Technicians who look after 19-inch equipment racks need tools, cables, manuals and a laptop kept beside the equipment, out of reach of passers-by. We want a lockable storage drawer that takes three rack units.

Some frames have front posts only. In others the rear posts stand anywhere from 500 to 900 mm back. Racks are wheeled between rooms, so the shut drawer must not rattle. The user has a key but no tools. A laptop may charge inside while the drawer is opened and shut. Nobody should be able to unscrew a locked unit from the rack. Use is indoors, in dry rooms.

We build 3,000 a year. The maker is a general metalwork firm with cutting, machining, forming, joining and finishing, and the usual suppliers of castings, mouldings, extrusions and hardware.

| Subject | Target or limit |
|---|---|
| Rack | EIA-310, 3U (133.35 mm); front 482.6 x 132.1 mm; hole columns 465.1 mm apart; opening 450 mm |
| Post holes | 9.5 mm square, for M6; 6.35, 22.23 and 38.1 mm up each 44.45 mm unit |
| Depth behind post faces | 550 mm at most |
| Projection in front, shut | 40 mm at most (rack door) |
| Clear storage space | 350 x 400 x 95 mm or more |
| Opening travel | 400 mm or more |
| Contents | 45 kg, open or shut, no lasting bend |
| Sideways push on the open front | 200 N, no lasting bend |
| Pull on the locked front, at either end | 150 N |
| Pull to open | 50 N at most; stays in until pulled |
| Empty mass | 16 kg at most (one person fits it) |
| Charging lead | passes a plug 20 mm across; follows the drawer |
| Exposed metal | bonded to the rack, open and shut |

## Design

**What hangs on the front posts**

Positions are x from the centreline, y back from the post faces and z up from the foot of the lowest unit.

Frames without rear posts settle the support: the unit must hang from the front pair. The drawer weighs about 5.5 kg, so with 45 kg inside the slides carry 50.5 x 9.81 = 495 N. Shut, its centre lies about 232 mm behind the posts: 495 x 0.232 = 115 N m, which pulls on the bottom rack screws; the case's own 8.9 kg adds about 21 N m. Opened by 450 mm, the centre is 218 mm in front: 108 N m the other way, on the top screws. The ears must bend neither way.

**Main choices**

| Choice | Alternative | Why it loses |
|---|---|---|
| Case hung by ears on the front posts | Rails to the rear posts | Some frames have no rear posts |
| Three-rail slides, 450 mm | Two-rail slides, 450 mm | At 400 mm travel only 50 mm of rail stays engaged; three rails keep about 215 mm at each joint, fully open |
| Slide 19.6 mm thick | 12.7 mm thick | The side push overstresses it (below) |
| Back open, closed by the tray's rear wall | Fixed rear wall | A lead would need a second hole and room to fold behind the tray |
| Lock plus two captive thumbscrews | Lock alone | The cam needs 1.7 mm of play, which would rattle |

Side slots, open at the rear and 6.6 mm wide, accept M6 bolts for rear brackets where posts allow them.

**Spending the 450 mm opening**

The sleeve is 445 mm wide, or 447.4 mm over its rivet heads. Inside come 2 mm sides, 0.8 mm floor flanges and 19.6 mm for each slide. That leaves a tray 400.2 mm wide outside and 397.8 mm inside.

In height, contents rest on ribs at z = 13.2 mm and pass under the sleeve's front hem at 123.8 mm, so 110.6 mm is clear. The sleeve is 477.7 mm deep, with its rear lip.

**The side push picks the slide**

With the drawer open, 200 N on the front acts 496 mm ahead of the first balls in the outer rails. Each middle rail takes half: 200 x 496 / 2 = 49,600 N mm. Its channel, 42 x 14.1 x 1.8 mm, has a section modulus of about 278 mm³, giving 178 MPa. The same channel made 6.9 mm shallower for a 12.7 mm slide has about 87 mm³ and reaches 570 MPa, beyond ordinary rail steel. The thicker pair is rated at 90 kg, against a load of 50.5 kg.

A rubber bumper in each slide stops the drawer and grips the inner rail with 12 N, so it opens at about 24 N.

**Ears, and where the mass goes**

The ears and sleeve are one piece of 2 mm steel, so no joint lies between them. I estimate 170 MPa at the rack screws, to be tested, against a yield of 235 MPa. Bending stress goes with the inverse square of thickness, so 1.2 mm sheet would see 170 x (2/1.2)² = 470 MPa.

Using 2 mm everywhere would add about 4.7 kg to a 14.4 kg unit and break the mass limit. So the tray is 1.2 mm with five pressed ribs, and the floor 0.8 mm. The floor closes the sleeve's open U and keeps its sides from spreading.

**Keeping a locked drawer shut**

The lock's cam turns up through a slot in the sleeve's top. The top's front lip is hemmed under as far as the slot, so the cam overlaps top and hem by 7.2 mm. Its tip stops at z = 132.5 mm, inside the 3U space.

A 150 N pull, shared by both ends, bends the panel about the lock, from handles 465 mm apart. A plain 2 mm panel would bow 150 x 465³ / (48 x 210,000 x 88) = 17 mm, room enough for a lever. A hemmed angle behind it, with about 3,800 mm⁴, cuts this to about 0.5 mm.

The shut panel covers the sockets of all eight rack screws. There is 5 mm between panel and ears; a screw head on its washer takes 4.0 mm.

The thumbscrews enter M4 standoffs in the ears by 4 mm. Their shoulders seat on the standoffs, so tightening cannot bend the panel. Undone by 7.5 turns, they stand 1.25 mm clear.

Passers-by mustn't reach the contents from behind either. The tray's rear wall has to pass under the sleeve's front hem, which leaves 7 mm above it, enough to fish thin things out. So the sleeve's top turns down behind the wall, 10 mm past its rim and 2.3 mm clear of it.

The 24 mm bores would let things out too. Inside each, two knurled screws hold a steel cover, 2.6 mm clear of the grommet, with a slot 6 mm wide for the lead. Turned half round, the cover shuts an empty bore. The screws come out by hand, and from behind there is nothing to turn them by. The slots for cable ties are only 2.5 mm high.

**Pieces at 3,000 a year**

Press dies for blanks this large don't pay at this number, so the sheet is cut by program and bent on a brake.

| Piece | Material | Process | What it asks of the shape |
|---|---|---|---|
| Sleeve | S235, 2 mm | Laser, hem, brake, spot weld, powder coat | Reliefs where top and ears part |
| Floor | DC01, 0.8 mm | Laser, hem, brake, spot weld, powder coat | Flanges both electrodes reach; locating tabs |
| Tray | DC01, 1.2 mm | Turret punch with ribs, hem, fold, spot weld, powder coat | Lapped corners; hemmed rims |
| Front panel | S235, 2 mm | Laser, spot weld, powder coat | Lock hole enlarged for the coat |
| Stiffener | DC01, 1.2 mm | Laser, hem, brake, spot weld, powder coat | Hem where hands reach in |
| Covers (3) | DC01, 1.2 mm | Laser, tumble, zinc plate | No paint, so that the standoffs bond them to the tray |
| Handles (2) | S235 bar, 8 x 5 mm | Bend, drill, tap, tumble, chrome | Straight ends for threads |

Slides, cam lock, captive thumbscrews, standoffs, rivets, grommets, screws, toothed washers and cage nuts are bought.

**Order of assembly**

1. Weld the floor into the sleeve. Weld the stiffener to the panel, and the panel, located by two tabs, to the tray's laps. Coat both, with clinch holes, rivet seats and bonding pads masked.
2. Clinch in the standoffs and ferrules. Fit grommets, covers, handles and lock.
3. Rivet the outer rails to the sleeve, through openings in the middle rails, and the inner rails to the tray.
4. On site, clip in the cage nuts, screw the ears to the posts with toothed washers under the heads, push the drawer in unlocked, tighten the thumbscrews and lock.

**Check against the brief**

| Target | Verdict |
|---|---|
| Rack fit | Met: front 482.6 x 132.1 mm, columns 465.1 mm, body 447.4 mm |
| Post holes | Met: M6 screws in cage nuts at the standard heights |
| Depth 550 mm | Met: 477.7 mm |
| Projection 40 mm | Met: 34.5 mm, at the handles |
| Space 350 x 400 x 95 mm | Met: about 395 x 438 x 110 mm, between rivet heads and from the lock to the covers' screws |
| Travel 400 mm | Met: 450 mm |
| 45 kg | To be tested: ears estimated at 170 MPa |
| 200 N sideways | To be tested: middle rails 178 MPa |
| 150 N on the locked front | To be tested: panel bows about 0.5 mm if both ends share the pull, and twice that at an end that takes it all; a pull at one end also twists the drawer on its slides |
| Opening pull; stays in | To be tested: about 24 N |
| No rattle when wheeled | To be tested |
| Locked unit can't be unscrewed | Met: panel covers every rack screw's socket |
| No tools to open | Met: key and fingers |
| Mass 16 kg | Met: about 14.4 kg |
| 20 mm plug; lead follows | Met: 24 mm bores with their covers off, open back |
| Bonding | Shut: missed at handles and lock, which sit on paint, so their seats must be masked too; the rest to be tested, through thumbscrews and toothed washers. Open: missed; only the slides connect the drawer, with no braid, so a damaged charging lead could make it live. A flexible braid must join tray and sleeve before release |
| 3,000 a year | Met by program-cut sheet and bought hardware |

I accept some weak spots. Mains plugs don't pass the grommets, nor leads over 6 mm thick the covers. The model still lacks the bonding braid: its path, length and fixings have to be worked out, so that it follows 450 mm of travel and isn't caught when the drawer shuts. Each handle takes about one finger. The slides must be drilled out to be changed. Rack screws with heads and washers over 5 mm high won't fit behind the panel.

design.py (build123d, millimetres) builds the pieces and their assembly, and ends with product, the parts list, where each made piece names the folder of its shop programs. Its other words: bodies: what moves as one, the first standing still; joins: how the copies of a body hold; joints: a tree, each at 0 in the pose drawn; after: joints that move first; holds_by: the pair that keeps a setting, or hand, or load; stops: copies that meet at the end of a range; order: each copy with the way it comes from, and how far; show: about six seconds of the product at work; stands: false if it is held, hung or bolted down; mounted: what a wall, door or bench holds; prop: only held or worked on; carries: the load of its use; yearly: how many are made in a year; spec: the ratings, loads, sizes and flows of such a product; tools: tool points with their payload.

FILE: design.py
"""Lockable 3U drawer for a 19-inch rack. y = 0 is the face of the front posts, z = 0 the foot of the lowest U."""
from build123d import *


M3, M3_CLEAR, M4, M4_PITCH, M6 = 3, 3.4, 4, 0.7, 6

# Rack, EIA-310
U = 44.45
U_HOLES = (6.35, U / 2, U - 6.35)
COLUMN_X = 465.1 / 2
SQUARE = 9.5
OPENING = 450
POST_W, POST_D, POST_T, POST_UNITS = 42, 25, 2, 4  # a sharp-cornered angle
POST_H = POST_UNITS * U
TICK_L, TICK_W = 14, 0.6
RACK_DEPTH = 765
FACE_W, FACE_H = 482.6, 132.1  # 19-inch panel, 3U
BOTTOM = 0.6
FACE_TOP = BOTTOM + FACE_H
CORNER_R = 4
RACK_SCREW_Z = (U_HOLES[0], U_HOLES[1], 2 * U + U_HOLES[1], 2 * U + U_HOLES[2])
THUMB_Z = 2 * U + U_HOLES[0]

# Sleeve. In all sheet pieces a square bend has an inside radius of one thickness.
SLEEVE_T = 2  # the ears carry the whole load
SLEEVE_X, SLEEVE_TOP, DEPTH = 222.5, 131, 473.7
INSIDE_X, INSIDE_TOP = SLEEVE_X - SLEEVE_T, SLEEVE_TOP - SLEEVE_T
RELIEF_Y, RELIEF_Z, RELIEF_W = 12, 124, 4  # round-ended, between the top's bend and the ear, whose bend runs its whole height
LIP_X, LIP_Y, LIP_ROOT = 215, -2, 3  # the lip ends short of the ears, which share its blank
KEEPER_X, KEEPER_R = 195, 0.8 * SLEEVE_T  # between the tray's rims the lip is hemmed under, back to the cam's slot
EAR_SLOT = (8, 6.6)  # for M6 or 12-24 rack screws
BRACKET_SLOT_Y, BRACKET_SLOT_Z, BRACKET_SLOT_W = 352, 1.5 * U, 6.6  # for the M6 bolts of an optional rear bracket
EDGE_R = 3
CAM_SLOT, CAM_SLOT_AT, CAM_SLOT_R = (20, 6), (-4, 18.5), 1  # 1.7 clear in front of the cam
KEEPER_Y = CAM_SLOT_AT[1] - CAM_SLOT[1] / 2
REAR_LIP_Z = 112  # the top turns down to here behind the tray's rear wall, past its rim
NOTCH_W, NOTCH_FIRST, NOTCH_PITCH = 14, 19, 152.5
NOTCH_Y = [NOTCH_FIRST + i * NOTCH_PITCH for i in range(3)]  # for the floor's tabs
RIVET_Y, RIVET_Z = (39, 344, 443), 26  # the slides' rivets

# Floor, hemmed at both ends. The case is open at the back, so that a lead follows the tray in and out
FLOOR_T, FLOOR_TOP = 0.8, 3
FLOOR_X, FLOOR_Y, FLOOR_HEM = 218, (3, 473), 8
FLOOR_TAB_W, FLANGE_GAP, FLANGE_TOP = 13.4, 10, 34
FLANGE_SPANS = [(a + FLANGE_GAP, b - FLANGE_GAP) for a, b in zip(NOTCH_Y, [*NOTCH_Y[1:], FLOOR_Y[1]])]
FLANGE_HOLE = 5  # clears the rivet, which the sleeve's hole places

# Heavy-duty ball-bearing slide, 51 x 19 x 450, with its stops and release catch inside
SLIDE_H, SLIDE_MIDDLE_H, SLIDE_INNER_H = 51, 42, 32
SLIDE_L, SLIDE_T, SLIDE_MIDDLE_T = 450, 1.5, 1.8
SLIDE_W = 19.6  # between bare faces; the powder leaves 19.4, the middle of the 19 to 19.8 that the slide takes up
OUTER_LIP, MIDDLE_WEB, MIDDLE_LIP, INNER_LIP = 16.5, 4.5, 18.6, 8.5  # from the outer rail's back
OUTER_TURN_IN, MIDDLE_TURN_IN = 1.5, 2.5
BUMPER_L, DETENT_L, DETENT_LEAD, DETENT_SQUEEZE = 7, 8, 2, 0.3
RAIL_BACK, MIDDLE_FRONT, ACCESS_D = SLIDE_T + BUMPER_L - SLIDE_L, -1, 11
BALL_D, BALL_Z, BALL_ROW, ROW_END = 4, 11.5, 190, 18
OUTER_TRACK = (SLIDE_H + SLIDE_MIDDLE_H - 2 * SLIDE_T) / 4
INNER_TRACK = (SLIDE_MIDDLE_H + SLIDE_INNER_H - 2 * SLIDE_MIDDLE_T) / 4
SLIDE_X, SLIDE_Y, SLIDE_Z, TRAVEL = INSIDE_X - FLOOR_T, 20, 32, 450  # it lies on the floor's flanges
# Holes, back from the slide's front end. The outer rail is pierced to order, in two rows, so that it suits either side
OUTER_HOLES, INNER_HOLES = [y - SLIDE_Y for y in RIVET_Y], (35, 225, 415)
HOLE_ROW = SLIDE_Z - RIVET_Z

# Front panel
PANEL_T, PANEL_FRONT = 2, -9
PANEL_BACK = PANEL_FRONT + PANEL_T  # leaves 5 for the rack screws' heads; an M6 pan head takes 4.6
STEP = 1.2  # the ends of the lower edge stand this much higher
TAB_X, TAB_Z, TAB_H = 212, 114.8, 9.6
TAB_SLOT = (2, 10)

# Tray
TRAY_T, TRAY_BOTTOM, TRAY_TOP = 1.2, 8, 126.5
TRAY_REAR_TOP = 122  # passes under the sleeve's hem
TRAY_X, TRAY_REAR = SLIDE_X - SLIDE_W, 471
TRAY_END_X = TRAY_X - 3 * TRAY_T  # half width of front lip and rear wall
TRAY_Y = (PANEL_BACK + 2 * TRAY_T, TRAY_REAR - 2 * TRAY_T)  # between the floor's end bends
RIM_R = (TAB_X - TRAY_T / 2 - TRAY_X) / 2  # inside the open hem
TRAY_HEM, TRAY_LIP_TOP = 10, 27
LAP_W, LAP_Z, LAP_GAP = 18, (13, 105), 0.1
TAB_END = PANEL_FRONT + 0.5
RIB_L, RIB_W, RIB_H, RIB_PITCH, RIBS = 360, 8, 4, 80, 5
RIB_Y = [sum(TRAY_Y) / 2 + (i - (RIBS - 1) / 2) * RIB_PITCH for i in range(RIBS)]
CABLE_D, CABLE_Z, CABLE_X = 30, 80, (-100, 0, 100)  # for charger and data leads
TIE_SLOT, TIE_Z, TIE_PITCH = (10, 2.5), 40, 10  # a cable tie through two slots takes the pull off the lead's plug
TIE_PLACES = [(x, z) for x in CABLE_X for z in (TIE_Z, TIE_Z + TIE_PITCH)]

# Covers inside the cable bores. Each closes round a lead or, turned half round, shuts the bore
COVER, COVER_T, COVER_X = (90, 40), 1.2, 25  # its middle lies this far beside the bore's
COVER_SLOT, COVER_HOLE, COVER_SCREW_Z = (6, 14.5), 4.5, 12  # the slot ends 6.5 above the bore's lowest point
COVER_SCREW = (6, 12, 4)  # M4: length, head diameter and height
COVER_PLACES = [(x + COVER_X, CABLE_Z + z) for x in CABLE_X for z in (COVER_SCREW_Z, -COVER_SCREW_Z)]

# Stiffener: a hemmed angle behind the lock, which takes a pull on the locked drawer
STIFFENER_T, STIFFENER_X, STIFFENER_Z = 1.2, 184, (104.4, 127)
STIFFENER_DEPTH, STIFFENER_HEM, STIFFENER_HOLE = 22, 8, 13

# Handle, of flat bar
HANDLE_W, HANDLE_T, HANDLE_EDGE = 8, 5, 1
HANDLE_R, HANDLE_LEG, HANDLE_Z = 15, 8, 60
HANDLE_TAP, HANDLE_DRILL = 7, 8.5

# Cam lock with an M12 x 1 barrel, locked and with its key out
LOCK_Z = 117.5
LOCK_HEAD_D, LOCK_HEAD_H = 16, 1.5
LOCK_D, LOCK_FLATS, LOCK_L, LOCK_PLAY = 12, 10.5, 25, 0.2  # flats above and below, to pass under the sleeve's hem
LOCK_HOLE_PLAY = 0.4  # in the bare panel; the powder takes about half of it
PLUG_D, KEYWAY, STOP_WASHER_T = 9, (7, 1.5, 16), 1
LOCK_NUT_AF, LOCK_NUT_H, LOCK_GRIP = 15, 3, PANEL_T + STIFFENER_T
CAM_ROOT, CAM_DRIVE = -LOCK_L - LOCK_PLAY - STOP_WASHER_T, 6
CAM_L, CAM_W, CAM_T, CAM_SCREW = 15, 10, 2, (8, 2.5)

# Self-clinching M4 standoff for the thumbscrews and the covers' screws, flush with the ear's mounting face or the back of the tray
STANDOFF_D, STANDOFF_L = 7.1, 6

# Captive M4 thumbscrew, done up. Its shoulder seats on the standoff, so it can't draw the panel out of flat
KNOB_D, KNOB_Z, KNOB_CAP, KNOB_PLAY = 13, (4, 11), 1, 0.2
KNURLS, KNURL_DEPTH = 36, 0.25
FERRULE_D, FERRULE_H, FERRULE_FLANGE = 10, 10, 1
FERRULE_SHANK = 8  # clinched into the panel
SHOULDER_D, SHOULDER_L = 5, -PANEL_FRONT - STANDOFF_L
THUMB_L, THUMB_TURNS, THUMB_FLOAT = SHOULDER_L + M4, 7.5, 0.75

# Solid rivets, as set
RIVET_D, RIVET_HOLE, RIVET_HEAD, RIVET_TAIL = 4, 4.1, (7, 1.2), (6, 2)
SLIDE_GRIP, TRAY_GRIP = SLEEVE_T + FLOOR_T + SLIDE_T, TRAY_T + SLIDE_T

# Other fasteners. Screws: thread, length, head diameter and height, its rounding, socket
HANDLE_SCREW = (M3, 8, 5.7, 1.65, 1.3, 2)
RACK_SCREW = (M6, 10, 10.5, 3.3, 2.8, 4)
WASHER_BORE, WASHER_D, WASHER_T = 6.4, 11, 0.7
GROMMET_BORE, GROMMET_D, GROMMET_BEAD, GROMMET_LIP, GROMMET_GROOVE = 24, 36, 33, 2.2, 1.2
CAGE, CAGE_LUG = (13, 12, 5), (0.5, 8)

SIDES = (1, -1)
ON_BASE = (Align.CENTER, Align.CENTER, Align.MIN)
HANGING = (Align.CENTER, Align.CENTER, Align.MAX)


def bent_strip(thickness, *corners):
    """Section of a bent sheet, from the corners of its middle line."""
    with BuildSketch(mode=Mode.PRIVATE) as section:
        with BuildLine():
            FilletPolyline(*corners, radius=1.5 * thickness)
        trace(line_width=thickness)
    return section.sketch


def hem(thickness, radius, leg):
    """Section of a hem: the sheet comes up x = 0 to y = 0, turns over toward +x and runs back down."""
    across = 2 * radius + thickness
    with BuildSketch(mode=Mode.PRIVATE) as section:
        with BuildLine():
            ThreePointArc((0, 0), (across / 2, across / 2), (across, 0))
            Line((across, 0), (across, -leg))
        trace(line_width=thickness)
    return section.sketch


def front_plane(y):
    """Sketch plane with x and z of the product; it extrudes toward the front."""
    return Plane.XZ.offset(-y)


def make_sleeve():
    t = SLEEVE_T
    x, z, nose = SLEEVE_X - t / 2, SLEEVE_TOP - t / 2, LIP_Y + KEEPER_R + t
    with BuildPart() as sleeve:
        with BuildSketch(front_plane(DEPTH)):
            add(bent_strip(t, (-x, BOTTOM), (-x, z), (x, z), (x, BOTTOM)))
        extrude(amount=DEPTH - RELIEF_Y)
        with BuildSketch(Plane.XY.offset(BOTTOM)):  # ear bends
            for s in SIDES:
                add(bent_strip(t, (s * x, RELIEF_Y), (s * x, -t / 2), (s * COLUMN_X, -t / 2)))
        extrude(amount=FACE_H)
        with BuildSketch(Plane.YZ):  # reliefs
            with Locations((RELIEF_Y - RELIEF_W / 2, FACE_TOP)):
                SlotOverall(2 * (FACE_TOP - RELIEF_Z), RELIEF_W, rotation=90)
        extrude(amount=SLEEVE_X, both=True, mode=Mode.SUBTRACT)
        with BuildSketch(Plane.XY.offset(INSIDE_TOP)):  # lip, with flat ends
            with Locations((0, (LIP_Y + RELIEF_Y) / 2)):
                Rectangle(2 * LIP_X, RELIEF_Y - LIP_Y)
            with Locations((0, (LIP_Y + LIP_ROOT) / 2)):
                Rectangle(2 * (KEEPER_X + t), LIP_ROOT - LIP_Y, mode=Mode.SUBTRACT)
        extrude(amount=t)
        with BuildSketch(Plane.YZ):  # its hem stiffens the top and keeps the cam
            with Locations((nose, z)):
                Rectangle(LIP_ROOT - nose, t, align=(Align.MIN, Align.CENTER))
                add(mirror(hem(t, KEEPER_R, KEEPER_Y - nose), Plane.YZ, mode=Mode.PRIVATE), rotation=90)
        extrude(amount=KEEPER_X, both=True)
        with BuildSketch(front_plane(0)):  # ears: rack 19, 3U
            with Locations((0, BOTTOM + FACE_H / 2)):
                RectangleRounded(FACE_W, FACE_H, CORNER_R)
                Rectangle(2 * (SLEEVE_X + t), FACE_H, mode=Mode.SUBTRACT)
        extrude(amount=t)
        with BuildSketch(front_plane(0)):
            with Locations([(s * COLUMN_X, h) for s in SIDES for h in RACK_SCREW_Z]):
                SlotOverall(*EAR_SLOT)
            with Locations([(s * COLUMN_X, THUMB_Z) for s in SIDES]):
                Circle(STANDOFF_D / 2)
        extrude(amount=t, mode=Mode.SUBTRACT)
        with BuildSketch(Plane.YZ):
            with Locations((DEPTH, BRACKET_SLOT_Z)):
                SlotOverall(2 * (DEPTH - BRACKET_SLOT_Y), BRACKET_SLOT_W)
            with Locations([(y, BOTTOM) for y in NOTCH_Y]):
                Rectangle(NOTCH_W, 2 * (FLOOR_TOP - BOTTOM))
            with Locations([(y, RIVET_Z) for y in RIVET_Y]):
                Circle(RIVET_HOLE / 2)
        extrude(amount=SLEEVE_X, both=True, mode=Mode.SUBTRACT)
        rear_corners = sleeve.edges().filter_by(Axis.X).group_by(Axis.Y)[-1]
        fillet(rear_corners.filter_by_position(Axis.Z, 0, BRACKET_SLOT_Z + BRACKET_SLOT_W), EDGE_R)
        with BuildSketch(Plane.XY.offset(INSIDE_TOP)):
            with Locations(CAM_SLOT_AT):
                RectangleRounded(*CAM_SLOT, CAM_SLOT_R)
        extrude(amount=t, mode=Mode.SUBTRACT)
        with BuildSketch(Plane.YZ):  # rear lip; its bend starts behind the sides, so it needs no reliefs
            add(bent_strip(t, (DEPTH - t, z), (DEPTH + 1.5 * t, z), (DEPTH + 1.5 * t, REAR_LIP_Z)))
        extrude(amount=LIP_X, both=True)
    return sleeve.part


def make_floor():
    t = FLOOR_T
    x, z = INSIDE_X - t / 2, FLOOR_TOP - t / 2
    middle, half = sum(FLOOR_Y) / 2, (FLOOR_Y[1] - FLOOR_Y[0]) / 2 - 1.5 * t
    with BuildPart() as floor:
        with BuildSketch(Plane.YZ.shift_origin((0, middle, z))):  # floor and hems
            Rectangle(2 * half, t)
            with Locations((half, 0)):
                add(hem(t, t / 2, FLOOR_HEM), rotation=-90)
            mirror(about=Plane.YZ)
        extrude(amount=FLOOR_X, both=True)
        for start, end in FLANGE_SPANS:  # flanges, lapped inside the sleeve
            with BuildSketch(front_plane(end)):
                add(bent_strip(t, (-x, FLANGE_TOP), (-x, z), (x, z), (x, FLANGE_TOP)))
            extrude(amount=end - start)
        with Locations([(0, y, z) for y in NOTCH_Y]):  # tabs stay flat and lie in the sleeve's notches
            Box(2 * SLEEVE_X, FLOOR_TAB_W, t)
        with Locations(Plane.YZ), Locations([(y, RIVET_Z) for y in RIVET_Y]):
            Hole(FLANGE_HOLE / 2)
    return floor.part


def make_tray():
    t = TRAY_T
    x, z = TRAY_X - t / 2, TRAY_BOTTOM + t / 2
    front, rear = PANEL_BACK + t / 2, TRAY_REAR - t / 2
    rim, rear_rim = TRAY_TOP - RIM_R - t, TRAY_REAR_TOP - 1.5 * t
    lap = rear + t + LAP_GAP
    with BuildPart() as tray:
        with BuildSketch(front_plane(TRAY_Y[1])):  # floor and sides, with open hems
            add(bent_strip(t, (0, z), (x, z), (x, rim)))
            with Locations((x, rim)):
                add(hem(t, RIM_R, rim - TAB_Z + TAB_H / 2))
        extrude(amount=TRAY_Y[1] - TRAY_Y[0])
        with BuildSketch(front_plane(TRAY_Y[0])):  # the hem runs on as a tab that locates the panel
            with Locations((TAB_X, TAB_Z)):
                Rectangle(t, TAB_H)
        extrude(amount=TRAY_Y[0] - TAB_END)
        with BuildSketch(Plane.XY.offset(LAP_Z[0])):  # laps close the corners, spot welded to the panel and to the rear wall
            add(bent_strip(t, (TRAY_X - t + LAP_W, front), (x, front), (x, lap), (TRAY_X - LAP_W, lap)))
        extrude(amount=LAP_Z[1] - LAP_Z[0])
        with Locations(Plane.YZ.offset(TRAY_X)), Locations([(SLIDE_Y + y, SLIDE_Z) for y in INNER_HOLES]):
            Hole(RIVET_HOLE / 2, t)
        mirror(about=Plane.YZ)
        with BuildSketch(Plane.YZ):  # front lip and hemmed rear wall
            add(bent_strip(t, (front, TRAY_LIP_TOP), (front, z), (rear, z), (rear, rear_rim)))
            with Locations((rear, rear_rim)):
                add(hem(t, t / 2, TRAY_HEM))
        extrude(amount=TRAY_END_X, both=True)
        with BuildSketch(front_plane(TRAY_REAR)):
            with Locations([(c, CABLE_Z) for c in CABLE_X]):
                Circle(CABLE_D / 2)
            with Locations(TIE_PLACES):
                Rectangle(*TIE_SLOT)
            with Locations(COVER_PLACES):
                Circle(STANDOFF_D / 2)
        extrude(amount=t, mode=Mode.SUBTRACT)
        for foot, mode in ((TRAY_BOTTOM + t, Mode.ADD), (TRAY_BOTTOM, Mode.SUBTRACT)):  # embossed ribs
            with BuildSketch(Plane.XY.offset(foot)):
                with Locations([(0, y) for y in RIB_Y]):
                    SlotOverall(RIB_L + 2 * RIB_H, RIB_W + 2 * RIB_H)
            extrude(amount=RIB_H, taper=45, mode=mode)
    return tray.part


def make_front_panel():
    with BuildPart() as panel:
        with BuildSketch(front_plane(PANEL_BACK)):
            with Locations((0, FACE_TOP)):
                RectangleRounded(FACE_W, FACE_H - STEP, CORNER_R, align=(Align.CENTER, Align.MAX))
                Rectangle(2 * TAB_X, FACE_H, align=(Align.CENTER, Align.MAX))
            with Locations([(s * TAB_X, TAB_Z) for s in SIDES]):
                Rectangle(*TAB_SLOT, mode=Mode.SUBTRACT)
            with Locations([(s * COLUMN_X, THUMB_Z) for s in SIDES]):
                Circle(FERRULE_SHANK / 2, mode=Mode.SUBTRACT)
            with Locations([(s * COLUMN_X, HANDLE_Z + e * HANDLE_R) for s in SIDES for e in SIDES]):
                Circle(M3_CLEAR / 2, mode=Mode.SUBTRACT)
        extrude(amount=PANEL_T)
        with BuildSketch(front_plane(PANEL_BACK)):  # double-D hole for the lock's barrel
            with Locations((0, LOCK_Z)):
                Circle((LOCK_D + LOCK_HOLE_PLAY) / 2)
                Rectangle(LOCK_HEAD_D, LOCK_FLATS + LOCK_HOLE_PLAY, mode=Mode.INTERSECT)
        extrude(amount=PANEL_T, mode=Mode.SUBTRACT)
    return panel.part


def make_stiffener():
    t = STIFFENER_T
    y, z, nose = PANEL_BACK + t / 2, STIFFENER_Z[0] + t / 2, PANEL_BACK + STIFFENER_DEPTH - 1.5 * t
    with BuildPart() as stiffener:
        with BuildSketch(Plane.YZ):
            add(bent_strip(t, (y, STIFFENER_Z[1]), (y, z), (nose, z)))
            with Locations((nose, z)):
                add(hem(t, t / 2, STIFFENER_HEM), rotation=-90)
        extrude(amount=STIFFENER_X, both=True)
        with Locations(front_plane(PANEL_BACK)), Locations((0, LOCK_Z)):
            Hole(STIFFENER_HOLE / 2)
    return stiffener.part


def make_cover():
    """About its middle, with its back on y = 0."""
    with BuildPart() as cover:
        with BuildSketch(front_plane(0)):
            RectangleRounded(*COVER, CORNER_R)
            with Locations((-COVER_X, -COVER[1] / 2)):
                SlotOverall(2 * COVER_SLOT[1], COVER_SLOT[0], rotation=90, mode=Mode.SUBTRACT)
            with Locations([(0, s * COVER_SCREW_Z) for s in SIDES]):
                Circle(COVER_HOLE / 2, mode=Mode.SUBTRACT)
        extrude(amount=COVER_T)
    return cover.part


def make_handle():
    """Its feet stand on z = 0, at x = +-HANDLE_R."""
    with BuildPart() as handle:
        with BuildLine(Plane.XZ):
            Line((-HANDLE_R, 0), (-HANDLE_R, HANDLE_LEG))
            CenterArc((0, HANDLE_LEG), HANDLE_R, 180, -180)
            Line((HANDLE_R, HANDLE_LEG), (HANDLE_R, 0))
        with BuildSketch():
            with Locations((-HANDLE_R, 0)):
                RectangleRounded(HANDLE_T, HANDLE_W, HANDLE_EDGE)
        sweep()
        with Locations([(s * HANDLE_R, 0) for s in SIDES]):
            Cylinder(M3 / 2, HANDLE_TAP, align=ON_BASE, mode=Mode.SUBTRACT)
    return handle.part


def slide_channel(height, t, web, lip, turned_in, back, front):
    """A rail along x with its web at z = web and its edges at z = lip."""
    low, deep = min(web, lip), abs(lip - web)
    with BuildPart(mode=Mode.PRIVATE) as rail:
        with BuildSketch(Plane.YZ.offset(back)):
            with Locations((0, low + deep / 2)):
                Rectangle(height, deep)
                Rectangle(height - 2 * t, deep - 2 * t, mode=Mode.SUBTRACT)
            with Locations((0, low + deep / 2 + (t if web < lip else -t))):
                Rectangle(height - 2 * t - 2 * turned_in, deep, mode=Mode.SUBTRACT)
        extrude(amount=front - back)
        fillet(rail.edges().filter_by(Axis.X).group_by(Axis.Z)[0 if web < lip else -1], t)
    return rail.part


def ball_rows(x, track):
    return Locations([Location((x, s * track, BALL_Z), (0, 90, 0)) for s in SIDES])


def make_outer_rail():
    """Its back lies on z = 0, its front end at x = 0; the slide opens to +x."""
    with BuildPart() as rail:
        add(slide_channel(SLIDE_H, SLIDE_T, 0, OUTER_LIP, OUTER_TURN_IN, -SLIDE_L, 0))
        with ball_rows(-SLIDE_L / 2, OUTER_TRACK):
            Cylinder(BALL_D / 2 + 0.05, SLIDE_L, mode=Mode.SUBTRACT)
        with Locations((SLIDE_T / 2 - SLIDE_L, 0)):  # rear stop
            Box(SLIDE_T, SLIDE_INNER_H, OUTER_LIP, align=ON_BASE)
        with Locations([(-x, s * HOLE_ROW, SLIDE_T) for x in OUTER_HOLES for s in SIDES]):
            Hole(RIVET_HOLE / 2)
    return rail.part

def make_slide_bumper():
    """Rubber, on the outer rail's rear stop. Both rails close on it, and its nose is squeezed into the inner one to hold it in."""
    with BuildPart() as bumper:
        with Locations((RAIL_BACK - BUMPER_L / 2, 0, SLIDE_T)):
            Box(BUMPER_L, SLIDE_INNER_H, OUTER_LIP - SLIDE_T, align=ON_BASE)
        with Locations((RAIL_BACK + DETENT_L / 2, 0, INNER_LIP)):
            Box(DETENT_L, SLIDE_INNER_H - 2 * (SLIDE_T - DETENT_SQUEEZE), OUTER_LIP - INNER_LIP, align=ON_BASE)
        chamfer(bumper.edges().filter_by(Axis.Z).group_by(Axis.X)[-1], DETENT_LEAD)
    return bumper.part


def make_middle_rail():
    with BuildPart() as rail:
        add(slide_channel(SLIDE_MIDDLE_H, SLIDE_MIDDLE_T, MIDDLE_WEB, MIDDLE_LIP, MIDDLE_TURN_IN, RAIL_BACK, MIDDLE_FRONT))
        with BuildSketch(Plane.XY.offset(MIDDLE_WEB)):  # the outer rail's rivets are set through these
            with Locations([(-x, 0) for x in OUTER_HOLES]):
                SlotCenterToCenter(2 * HOLE_ROW, ACCESS_D, rotation=90)
        extrude(amount=SLIDE_MIDDLE_T, mode=Mode.SUBTRACT)
        middle = ROW_END + BALL_ROW / 2
        for x, track in ((middle - SLIDE_L, OUTER_TRACK), (-middle, INNER_TRACK)):
            with ball_rows(x, track):
                Cylinder(BALL_D / 2, BALL_ROW)
    return rail.part


def make_inner_rail():
    with BuildPart() as rail:
        add(slide_channel(SLIDE_INNER_H, SLIDE_T, SLIDE_W, INNER_LIP, 0, RAIL_BACK, 0))
        with ball_rows(-SLIDE_L / 2, INNER_TRACK):
            Cylinder(BALL_D / 2 + 0.05, SLIDE_L, mode=Mode.SUBTRACT)
        with Locations([(-x, 0, SLIDE_W) for x in INNER_HOLES]):
            Hole(RIVET_HOLE / 2)
    return rail.part


def make_lock_barrel():
    """The panel's face is z = 0; locked, the cam points to +x."""
    with BuildPart() as barrel:
        Cylinder(LOCK_D / 2, LOCK_L, align=HANGING)
        Box(LOCK_FLATS, LOCK_D, LOCK_L, align=HANGING, mode=Mode.INTERSECT)
        Cylinder(LOCK_HEAD_D / 2, LOCK_HEAD_H, align=ON_BASE)
        chamfer(barrel.edges().group_by(Axis.Z)[-1], LOCK_HEAD_H / 2)
        Hole(PLUG_D / 2 + 0.05)
    return barrel.part

def make_lock_plug():
    with BuildPart() as plug:
        with Locations((0, 0, LOCK_HEAD_H)):
            Cylinder(PLUG_D / 2, LOCK_HEAD_H - CAM_ROOT, align=HANGING)
            Box(*KEYWAY, align=HANGING, mode=Mode.SUBTRACT)
        with Locations((0, 0, CAM_ROOT)):  # square that drives the cam
            Box(CAM_DRIVE, CAM_DRIVE, CAM_T, align=HANGING)
    return plug.part


def make_lock_cam():
    """The cam and the head of the screw that holds it on the plug, as one piece"""
    with BuildPart() as cam:
        with BuildSketch(Plane.XY.offset(CAM_ROOT)):
            with Locations((-CAM_W / 2, 0)):
                SlotOverall(CAM_L + CAM_W / 2, CAM_W, align=(Align.MIN, Align.CENTER))
            Rectangle(CAM_DRIVE, CAM_DRIVE, mode=Mode.SUBTRACT)
        extrude(amount=-CAM_T)
        with BuildSketch(Plane.XY.offset(CAM_ROOT - CAM_T)):
            RegularPolygon(CAM_SCREW[0] / 2, 6, major_radius=False)
        extrude(amount=-CAM_SCREW[1])
    return cam.part


def make_lock_nut():
    with BuildPart() as nut:
        with BuildSketch(Plane.XY.offset(-LOCK_GRIP)):
            RegularPolygon(LOCK_NUT_AF / 2, 6, major_radius=False, rotation=30)
            Circle(LOCK_D / 2, mode=Mode.SUBTRACT)
        extrude(amount=-LOCK_NUT_H)
    return nut.part


def make_ferrule():
    """The panel's face is z = 0. The unit's spring and retaining lip are left out"""
    with BuildPart() as ferrule:
        Cylinder(FERRULE_SHANK / 2, PANEL_T, align=HANGING)
        Cylinder(KNOB_D / 2, FERRULE_FLANGE, align=ON_BASE)
        Cylinder(FERRULE_D / 2, FERRULE_H, align=ON_BASE)
        Hole(SHOULDER_D / 2 + THUMB_FLOAT)
    return ferrule.part


def make_thumbscrew():
    """The knob and the screw that floats in it, as one piece"""
    with BuildPart() as screw:
        with Locations((0, 0, KNOB_Z[0])):
            Cylinder(KNOB_D / 2, KNOB_Z[1] - KNOB_Z[0], align=ON_BASE)
        chamfer(screw.edges().filter_by(GeomType.CIRCLE), 0.3)
        with BuildSketch():  # straight knurl
            with PolarLocations(KNOB_D / 2, KNURLS):
                RegularPolygon(KNURL_DEPTH, 4)
        extrude(amount=KNOB_Z[1], mode=Mode.SUBTRACT)
        hollow = KNOB_Z[1] - KNOB_CAP
        with Locations((0, 0, hollow)):
            Cylinder(FERRULE_D / 2 + KNOB_PLAY, hollow, align=HANGING, mode=Mode.SUBTRACT)
            Cylinder(SHOULDER_D / 2, hollow + SHOULDER_L, align=HANGING)
            Cylinder(M4 / 2, hollow + THUMB_L, align=HANGING)
        chamfer(screw.edges().group_by(Axis.Z)[0], 0.5)
    return screw.part


def make_screw(d, length, head_d, head_h, crown, socket):
    """A screw with a rounded head on z = 0 and its shank toward -z."""
    with BuildPart() as screw:
        Cylinder(head_d / 2, head_h, align=ON_BASE)
        fillet(screw.edges().group_by(Axis.Z)[-1], crown)
        Cylinder(d / 2, length, align=HANGING)
        with BuildSketch(Plane.XY.offset(head_h)):
            RegularPolygon(socket / 2, 6, major_radius=False)
        extrude(amount=-0.6 * head_h, mode=Mode.SUBTRACT)
    return screw.part


def make_cover_screw():
    """Its head stands on z = 0; the knurl is left out"""
    length, head_d, head_h = COVER_SCREW
    with BuildPart() as screw:
        Cylinder(head_d / 2, head_h, align=ON_BASE)
        chamfer(screw.edges().filter_by(GeomType.CIRCLE), 0.3)
        Cylinder(M4 / 2, length, align=HANGING)
    return screw.part


def make_rivet(grip):
    """Its oval head stands on z = 0, and its tail is upset below the grip."""
    (head_d, head_h), (tail_d, tail_h) = RIVET_HEAD, RIVET_TAIL
    dome = (head_d**2 / 4 + head_h**2) / (2 * head_h)
    with BuildPart() as rivet:
        with BuildSketch(Plane.XZ):
            with BuildLine():
                RadiusArc((0, head_h), (head_d / 2, 0), dome)
                Polyline((head_d / 2, 0), (RIVET_D / 2, 0), (RIVET_D / 2, -grip), (tail_d / 2, -grip),
                         (tail_d / 2, -grip - tail_h), (0, -grip - tail_h), (0, head_h))
            make_face()
        revolve(axis=Axis.Z)
    return rivet.part


def make_toothed_washer():
    """Its teeth are left out"""
    with BuildPart() as washer:
        Cylinder(WASHER_D / 2, WASHER_T, align=ON_BASE)
        Hole(WASHER_BORE / 2)
    return washer.part


def make_grommet():
    """About the middle of the sheet that it sits in; its cone is pushed through the hole."""
    with BuildPart() as grommet:
        with Locations((0, 0, -GROMMET_GROOVE / 2)):
            Cylinder(GROMMET_D / 2, GROMMET_LIP, align=HANGING)
        fillet(grommet.edges().filter_by(GeomType.CIRCLE), 0.4 * GROMMET_LIP)
        Cylinder(CABLE_D / 2, GROMMET_GROOVE)
        with Locations((0, 0, GROMMET_GROOVE / 2)):
            Cone(GROMMET_BEAD / 2, GROMMET_BEAD / 2 - GROMMET_LIP, GROMMET_LIP, align=ON_BASE)
        Hole(GROMMET_BORE / 2)
    return grommet.part


def make_standoff():
    """Its head is flush with the sheet's far face, z = 0; the head's hexagon is left out"""
    with BuildPart() as standoff:
        Cylinder(STANDOFF_D / 2, STANDOFF_L, align=ON_BASE)
        Hole(M4 / 2)
    return standoff.part


def make_cage_nut():
    """M6, on z = 0. Its two spring lugs reach into a 9.5 square hole; their hooks are left out"""
    with BuildPart() as nut:
        Box(*CAGE, align=ON_BASE)
        with Locations([(s * (SQUARE - CAGE_LUG[0]) / 2, 0) for s in SIDES]):
            Box(*CAGE_LUG, POST_T, align=HANGING)
        Hole(M6 / 2)
    return nut.part


def make_rack_post():
    """A 4U length of the rack's own post, about the middle of its column of holes."""
    edge = OPENING / 2 - COLUMN_X
    with BuildPart() as post:
        with BuildSketch():
            with Locations((edge, 0)):
                Rectangle(POST_W, POST_D, align=Align.MIN)
            with Locations((edge, POST_T)):
                Rectangle(POST_W - POST_T, POST_D, align=Align.MIN, mode=Mode.SUBTRACT)
        extrude(amount=POST_H / 2, both=True)
        with BuildSketch(front_plane(POST_T)):
            with Locations([(0, n * U + h - POST_H / 2) for n in range(POST_UNITS) for h in U_HOLES]):
                Rectangle(SQUARE, SQUARE)
            with Locations([(edge + POST_W - POST_T, n * U - POST_H / 2) for n in range(1, POST_UNITS)]):
                Rectangle(TICK_L, TICK_W, align=(Align.MAX, Align.CENTER))  # slits that mark each U
        extrude(amount=POST_T, mode=Mode.SUBTRACT)
    return post.part


def facing(x, y, z, way=-1):
    """Place of a piece whose z points to the front (or the rear) and whose x points up."""
    return Plane((x, y, z), x_dir=(0, 0, 1), z_dir=(0, way, 0)).location


def on_side(s, x, y=SLIDE_Y, z=SLIDE_Z, way=1):
    """Place on side s, with z inward (or outward) and x to the front."""
    return Plane((s * x, y, z), x_dir=(0, -1, 0), z_dir=(-s * way, 0, 0)).location


if __name__ == "__main__":
    handle, ferrule, thumbscrew = make_handle(), make_ferrule(), make_thumbscrew()
    outer_rail, middle_rail, inner_rail, bumper = make_outer_rail(), make_middle_rail(), make_inner_rail(), make_slide_bumper()
    standoff, cage_nut, post = make_standoff(), make_cage_nut(), make_rack_post()
    washer, grommet = make_toothed_washer(), make_grommet()
    cover, cover_screw = make_cover(), make_cover_screw()
    slide_rivet, tray_rivet = make_rivet(SLIDE_GRIP), make_rivet(TRAY_GRIP)
    handle_screw = make_screw(*HANDLE_SCREW)
    rack_screw = make_screw(*RACK_SCREW)
    lock = facing(0, PANEL_FRONT, LOCK_Z)
    assembly = Compound(children=[
        Location() * make_sleeve(),  # Sleeve-1
        Location() * make_floor(),  # Floor-1
        Location() * make_tray(),  # Tray-1
        Location() * make_front_panel(),  # Front panel-1
        Location() * make_stiffener(),  # Stiffener-1
        *[facing(s * COLUMN_X, PANEL_FRONT, HANDLE_Z) * handle for s in SIDES],  # Handle
        *[facing(s * COLUMN_X, PANEL_BACK, HANDLE_Z + e * HANDLE_R, 1) * handle_screw for s in SIDES for e in SIDES],  # Handle screw
        *[on_side(s, SLIDE_X) * outer_rail for s in SIDES],  # Slide outer rail
        *[on_side(s, SLIDE_X) * middle_rail for s in SIDES],  # Slide middle rail
        *[on_side(s, SLIDE_X) * inner_rail for s in SIDES],  # Slide inner rail
        *[on_side(s, SLIDE_X) * bumper for s in SIDES],  # Slide bumper
        *[on_side(s, SLEEVE_X, y, RIVET_Z, -1) * slide_rivet for s in SIDES for y in RIVET_Y],  # Slide rivet
        *[on_side(s, TRAY_X - TRAY_T, SLIDE_Y + y) * tray_rivet for s in SIDES for y in INNER_HOLES],  # Tray rivet
        *[facing(x, TRAY_REAR - TRAY_T / 2, CABLE_Z) * grommet for x in CABLE_X],  # Grommet
        lock * make_lock_barrel(),  # Lock barrel-1
        lock * make_lock_plug(),  # Lock plug-1
        lock * make_lock_cam(),  # Lock cam-1
        lock * make_lock_nut(),  # Lock nut-1
        *[facing(s * COLUMN_X, PANEL_FRONT, THUMB_Z) * ferrule for s in SIDES],  # Thumbscrew ferrule
        *[facing(s * COLUMN_X, PANEL_FRONT, THUMB_Z) * thumbscrew for s in SIDES],  # Thumbscrew
        *[facing(s * COLUMN_X, 0, THUMB_Z) * standoff for s in SIDES],  # Clinch standoff
        *[facing(x, TRAY_REAR, z) * standoff for x, z in COVER_PLACES],  # Clinch standoff
        *[Location((x + COVER_X, TRAY_REAR - STANDOFF_L, CABLE_Z)) * cover for x in CABLE_X],  # Cover
        *[facing(x, TRAY_REAR - STANDOFF_L - COVER_T, z) * cover_screw for x, z in COVER_PLACES],  # Cover screw
        *[facing(s * COLUMN_X, -SLEEVE_T, z) * washer for s in SIDES for z in RACK_SCREW_Z],  # Toothed washer
        *[facing(s * COLUMN_X, -SLEEVE_T - WASHER_T, z) * rack_screw for s in SIDES for z in RACK_SCREW_Z],  # Rack screw
        *[facing(s * COLUMN_X, POST_T, z, 1) * Rot(Z=90) * cage_nut for s in SIDES for z in RACK_SCREW_Z],  # Cage nut
        *[Location((s * COLUMN_X, 0, POST_H / 2), (0, 90 - 90 * s, 0)) * post for s in SIDES],  # Rack post
        *[Location((s * COLUMN_X, RACK_DEPTH, POST_H / 2), (180, 90 - 90 * s, 0)) * post for s in SIDES],  # Rack post
    ])


def copies(name, first, last):
    return [f"{name}-{n}" for n in range(first, last + 1)]


def thread(male, d, pitch, start, end):
    return [{"male": male, "d": d, "pitch": pitch, "from": [0, 0, start], "to": [0, 0, end]}]


BLACK = "#2f2f31 paint"
# The pair carries the 45 kg of contents and the drawer's own 5.5 kg with room to spare
SLIDE = {"bought": "heavy-duty ball-bearing drawer slide 51 x 19 x 450, full extension, 90 kg a pair, black zinc, "
                   "with release lever, rubber bumper and 12 N hold-in detent", "material": "zinc steel", "finish": "blackened steel"}
LOCK = {"bought": "miniature cam lock 12 x 25, cam 15, 2 keys", "material": "zinc die-cast", "finish": "chrome"}
CAPTIVE = {"bought": "captive spring-loaded floating thumbscrew M4 with shoulder, in a self-clinching ferrule, float 0.75, knurled knob 13",
           "material": "stainless steel", "finish": "stainless steel"}
RIVET = {"material": "mild steel", "finish": "blackened steel", "grams": 1, "set": True}
FRONT, REAR = [0, -1, 0], [0, 1, 0]
UNDONE = 360 * THUMB_TURNS
FREED = {"lock": 90, "right thumbscrew": UNDONE, "left thumbscrew": UNDONE}

product = {
    "name": "Lockable 3U rack drawer",
    "yearly": 3000,
    "pieces": {
        "Sleeve": {"folder": "sleeve", "material": "mild steel S235", "finish": BLACK},
        "Floor": {"folder": "floor", "material": "steel DC01", "finish": BLACK},
        "Tray": {"folder": "tray", "material": "steel DC01", "finish": BLACK},
        "Front panel": {"folder": "front_panel", "material": "mild steel S235", "finish": BLACK},
        "Stiffener": {"folder": "stiffener", "material": "steel DC01", "finish": BLACK},
        "Cover": {"folder": "cover", "material": "steel DC01", "finish": "zinc steel"},
        "Handle": {"folder": "handle", "material": "mild steel S235", "finish": "chrome"},
        "Slide outer rail": {**SLIDE, "grams": 435},
        "Slide middle rail": {**SLIDE, "grams": 475},
        "Slide inner rail": {**SLIDE, "grams": 255},
        "Slide bumper": {**SLIDE, "material": "rubber", "finish": "black rubber", "grams": 6},
        "Lock barrel": {**LOCK, "grams": 9, "threads": thread(True, LOCK_D, 1, 0, -LOCK_L)},
        "Lock plug": {**LOCK, "grams": 10},
        "Lock cam": {**LOCK, "material": "zinc steel", "finish": "zinc steel", "grams": 3},
        "Lock nut": {**LOCK, "material": "zinc steel", "finish": "zinc steel", "grams": 2,
                     "threads": thread(False, LOCK_D, 1, -LOCK_GRIP, -LOCK_GRIP - LOCK_NUT_H)},
        "Thumbscrew ferrule": {**CAPTIVE, "grams": 5},
        "Thumbscrew": {**CAPTIVE, "grams": 5, "threads": thread(True, M4, M4_PITCH, -SHOULDER_L, -THUMB_L)},
        "Slide rivet": {**RIVET, "bought": "solid steel rivet 4 x 9, oval head 7 x 1.2, black"},
        "Tray rivet": {**RIVET, "bought": "solid steel rivet 4 x 7, oval head 7 x 1.2, black"},
        "Grommet": {"bought": "push-fit rubber grommet for a 30 mm hole, 30 x 24, 1.2 mm panel", "material": "rubber", "finish": "black rubber", "grams": 4},
        "Handle screw": {"bought": "ISO7380 M3x8"},
        "Cover screw": {"bought": "knurled thumbscrew M4 x 6, head 12 x 4", "material": "zinc steel", "finish": "zinc steel",
                        "grams": 4, "threads": thread(True, M4, M4_PITCH, 0, -COVER_SCREW[0])},
        "Clinch standoff": {"bought": "STANDOFF M4x6"},
        # The washers bond the case to the rack, on pads masked bare round the ears' slots. The coat is masked under the
        # slides' rivets too, and the standoffs and ferrules are clinched into bare metal
        "Toothed washer": {"bought": "toothed lock washer DIN 6797 A 6.4", "material": "spring steel", "finish": "zinc steel", "grams": 0.3},
        "Rack screw": {"bought": "ISO7380 M6x10", "finish": "blackened steel"},
        "Cage nut": {"bought": "cage nut M6 for 9.5 square holes", "material": "zinc steel", "finish": "zinc steel",
                     "grams": 4, "threads": thread(False, M6, 1, 0, CAGE[2])},
        # the posts are no part of the product: they belong to the rack, and it is they that hold the drawer
        "Rack post": {"bought": "19-inch rack post with square holes, 4U length", "material": "steel", "finish": "#23407c paint", "prop": True},
    },
    "bodies": {
        "frame": ["Sleeve-1"],
        "right middle rail": ["Slide middle rail-1"],
        "left middle rail": ["Slide middle rail-2"],
        "drawer": ["Tray-1", "Front panel-1", "Stiffener-1", "Lock barrel-1", "Lock nut-1", *copies("Handle", 1, 2), *copies("Handle screw", 1, 4),
                   *copies("Slide inner rail", 1, 2), *copies("Tray rivet", 1, 6), *copies("Grommet", 1, 3), *copies("Thumbscrew ferrule", 1, 2),
                   *copies("Clinch standoff", 3, 8), *copies("Cover", 1, 3), *copies("Cover screw", 1, 6)],
        "plug": ["Lock plug-1", "Lock cam-1"],
        "right knob": ["Thumbscrew-1"],
        "left knob": ["Thumbscrew-2"],
    },
    "joins": [
        ["Floor-1", "Sleeve-1", "weld"],  # spot welds
        ["Front panel-1", "Tray-1", "weld"],  # spot welds; more of them close the tray's own rear corners
        ["Stiffener-1", "Front panel-1", "weld"],  # spot welds
        # clinched: the sheet flows into a groove in the shank
        *[[standoff, "Sleeve-1", "press"] for standoff in copies("Clinch standoff", 1, 2)],
        *[[standoff, "Tray-1", "press"] for standoff in copies("Clinch standoff", 3, 8)],
        *[[ferrule, "Front panel-1", "press"] for ferrule in copies("Thumbscrew ferrule", 1, 2)],
        *[[rivet, f"Slide outer rail-{1 + i // 3}", "stake"] for i, rivet in enumerate(copies("Slide rivet", 1, 6))],
        *[[rivet, f"Slide inner rail-{1 + i // 3}", "stake"] for i, rivet in enumerate(copies("Tray rivet", 1, 6))],
        *[[grommet, "Tray-1", "snap"] for grommet in copies("Grommet", 1, 3)],
    ],
    "joints": [
        # The drawer rides on both middle rails, which run out together. It hangs here on the right one, and the left
        # follows it. At the slides' end stops a catch on each side lets the drawer come off
        {"name": "right rail", "type": "slide", "on": "frame", "moves": "right middle rail", "at": [SLIDE_X, SLIDE_Y, SLIDE_Z], "axis": FRONT,
         "range": [0, TRAVEL / 2], "after": FREED},
        {"name": "left rail", "type": "slide", "on": "frame", "moves": "left middle rail", "at": [-SLIDE_X, SLIDE_Y, SLIDE_Z], "axis": FRONT,
         "range": [0, TRAVEL / 2], "after": {**FREED, "right rail": TRAVEL / 2}},
        {"name": "drawer", "type": "slide", "on": "right middle rail", "moves": "drawer", "at": [TRAY_X, SLIDE_Y, SLIDE_Z], "axis": FRONT,
         "range": [0, TRAVEL / 2], "after": FREED, "holds_by": ["Slide bumper-1", "Slide inner rail-1"]},
        {"name": "lock", "type": "hinge", "on": "drawer", "moves": "plug", "at": [0, PANEL_FRONT, LOCK_Z], "axis": FRONT,
         "range": [0, 90], "holds_by": ["Lock plug-1", "Lock barrel-1"]},  # by the lock's wafers, once the key is out
        # each thumbscrew is captive in the drawer, but its thread runs in the standoff of the fixed ear
        *[{"name": f"{side} thumbscrew", "type": "screw", "on": "drawer", "moves": f"{side} knob", "at": [s * COLUMN_X, PANEL_FRONT, THUMB_Z],
           "axis": FRONT, "pitch": M4_PITCH, "range": [0, UNDONE]} for side, s in (("right", 1), ("left", -1))],
    ],
    "stops": [
        {"joint": "right rail", "at": 0, "between": ["Slide middle rail-1", "Slide bumper-1"]},
        {"joint": "left rail", "at": 0, "between": ["Slide middle rail-2", "Slide bumper-2"]},
        {"joint": "drawer", "at": 0, "between": ["Slide inner rail-1", "Slide bumper-1"]},  # and likewise on the left
    ],
    "order": [
        {"put": copies("Rack post", 1, 4)},
        {"put": copies("Cage nut", 1, 8), "from": REAR, "travel": 30},
        {"group": "case", "steps": [
            {"put": ["Sleeve-1"]},
            {"put": ["Floor-1"], "from": [0, 0, -1], "travel": 40},  # then welded, deburred and coated
            {"put": copies("Clinch standoff", 1, 2), "from": REAR, "travel": 10},
            {"put": ["Slide outer rail-1", "Slide middle rail-1", "Slide bumper-1"], "from": FRONT, "travel": 480},
            {"put": ["Slide outer rail-2", "Slide middle rail-2", "Slide bumper-2"], "from": FRONT, "travel": 480},
            # the rivets go in from outside, and a C-frame squeezer reaches them from the case's open ends
            {"put": copies("Slide rivet", 1, 3), "from": [1, 0, 0], "travel": 20},
            {"put": copies("Slide rivet", 4, 6), "from": [-1, 0, 0], "travel": 20},
        ]},
        {"put": ["@case"], "from": FRONT, "travel": 480},
        {"put": copies("Toothed washer", 1, 8), "from": FRONT, "travel": 10},
        {"put": copies("Rack screw", 1, 8), "from": FRONT, "travel": 20},
        {"group": "drawer", "steps": [
            {"put": ["Front panel-1"]},
            {"put": ["Stiffener-1"], "from": REAR, "travel": 10},
            {"put": ["Tray-1"], "from": REAR, "travel": 30},  # then welded, deburred and coated
            {"put": copies("Clinch standoff", 3, 8), "from": REAR, "travel": 10},
            {"put": copies("Grommet", 1, 3), "from": REAR, "travel": 10},
            {"put": copies("Cover", 1, 3), "from": FRONT, "travel": 20},
            {"put": copies("Cover screw", 1, 6), "from": FRONT, "travel": 20},
            {"put": ["Thumbscrew ferrule-1", "Thumbscrew-1"], "from": FRONT, "travel": 20},
            {"put": ["Thumbscrew ferrule-2", "Thumbscrew-2"], "from": FRONT, "travel": 20},
            {"put": copies("Handle", 1, 2), "from": FRONT, "travel": 10},
            {"put": copies("Handle screw", 1, 4), "from": REAR, "travel": 15},  # with thread locker, as is the lock nut
            {"put": ["Lock barrel-1", "Lock plug-1"], "from": FRONT, "travel": 35},
            {"put": ["Lock nut-1"], "from": REAR, "travel": 30},
            {"put": ["Lock cam-1"], "from": REAR, "travel": 10},
            {"put": ["Slide inner rail-1"], "from": [1, 0, 0], "travel": 40},
            {"put": ["Slide inner rail-2"], "from": [-1, 0, 0], "travel": 40},
            {"put": copies("Tray rivet", 1, 3), "from": [-1, 0, 0], "travel": 20},
            {"put": copies("Tray rivet", 4, 6), "from": [1, 0, 0], "travel": 20},
        ]},
        {"put": ["@drawer"], "from": FRONT, "travel": 490},  # it goes in unlocked and with the thumbscrews out
    ],

    "show": [
        {"move": {"lock": 90}, "seconds": 0.6},
        {"move": {"right thumbscrew": UNDONE, "left thumbscrew": UNDONE}, "seconds": 0.8},
        {"move": {"right rail": TRAVEL / 2, "left rail": TRAVEL / 2, "drawer": TRAVEL / 2}, "seconds": 1.8},
        {"move": {"right rail": 0, "left rail": 0, "drawer": 0}, "seconds": 1.6},
        {"move": {"right thumbscrew": 0, "left thumbscrew": 0}, "seconds": 0.8},
        {"move": {"lock": 0}, "seconds": 0.6},
    ],
    "carries": [{"on": ["Tray-1"], "newtons": 445}],
    "stands": False,
    "mounted": copies("Rack post", 1, 4),
    "spec": {
        "size": [FACE_W, None, FACE_H], "grams": 14400, "rated_kg": 45,
        "loads": [{"on": "Tray-1", "newtons": 445, "way": [0, 0, -1]}, {"on": "Front panel-1", "newtons": 250, "way": [1, 0, 0]},
                  {"on": "Handle-1", "newtons": 200, "way": FRONT}],
        "mates": [["Sleeve-1", "rack 19 3U"]],
        # it takes the lock's key, but no tool; to come right off, the slides' catches are pressed too
        "swap": {"pull": FRONT, "grip": "Handle-1", "release": "lock", "tools": False, "undo": copies("Thumbscrew", 1, 2)},
    },
}
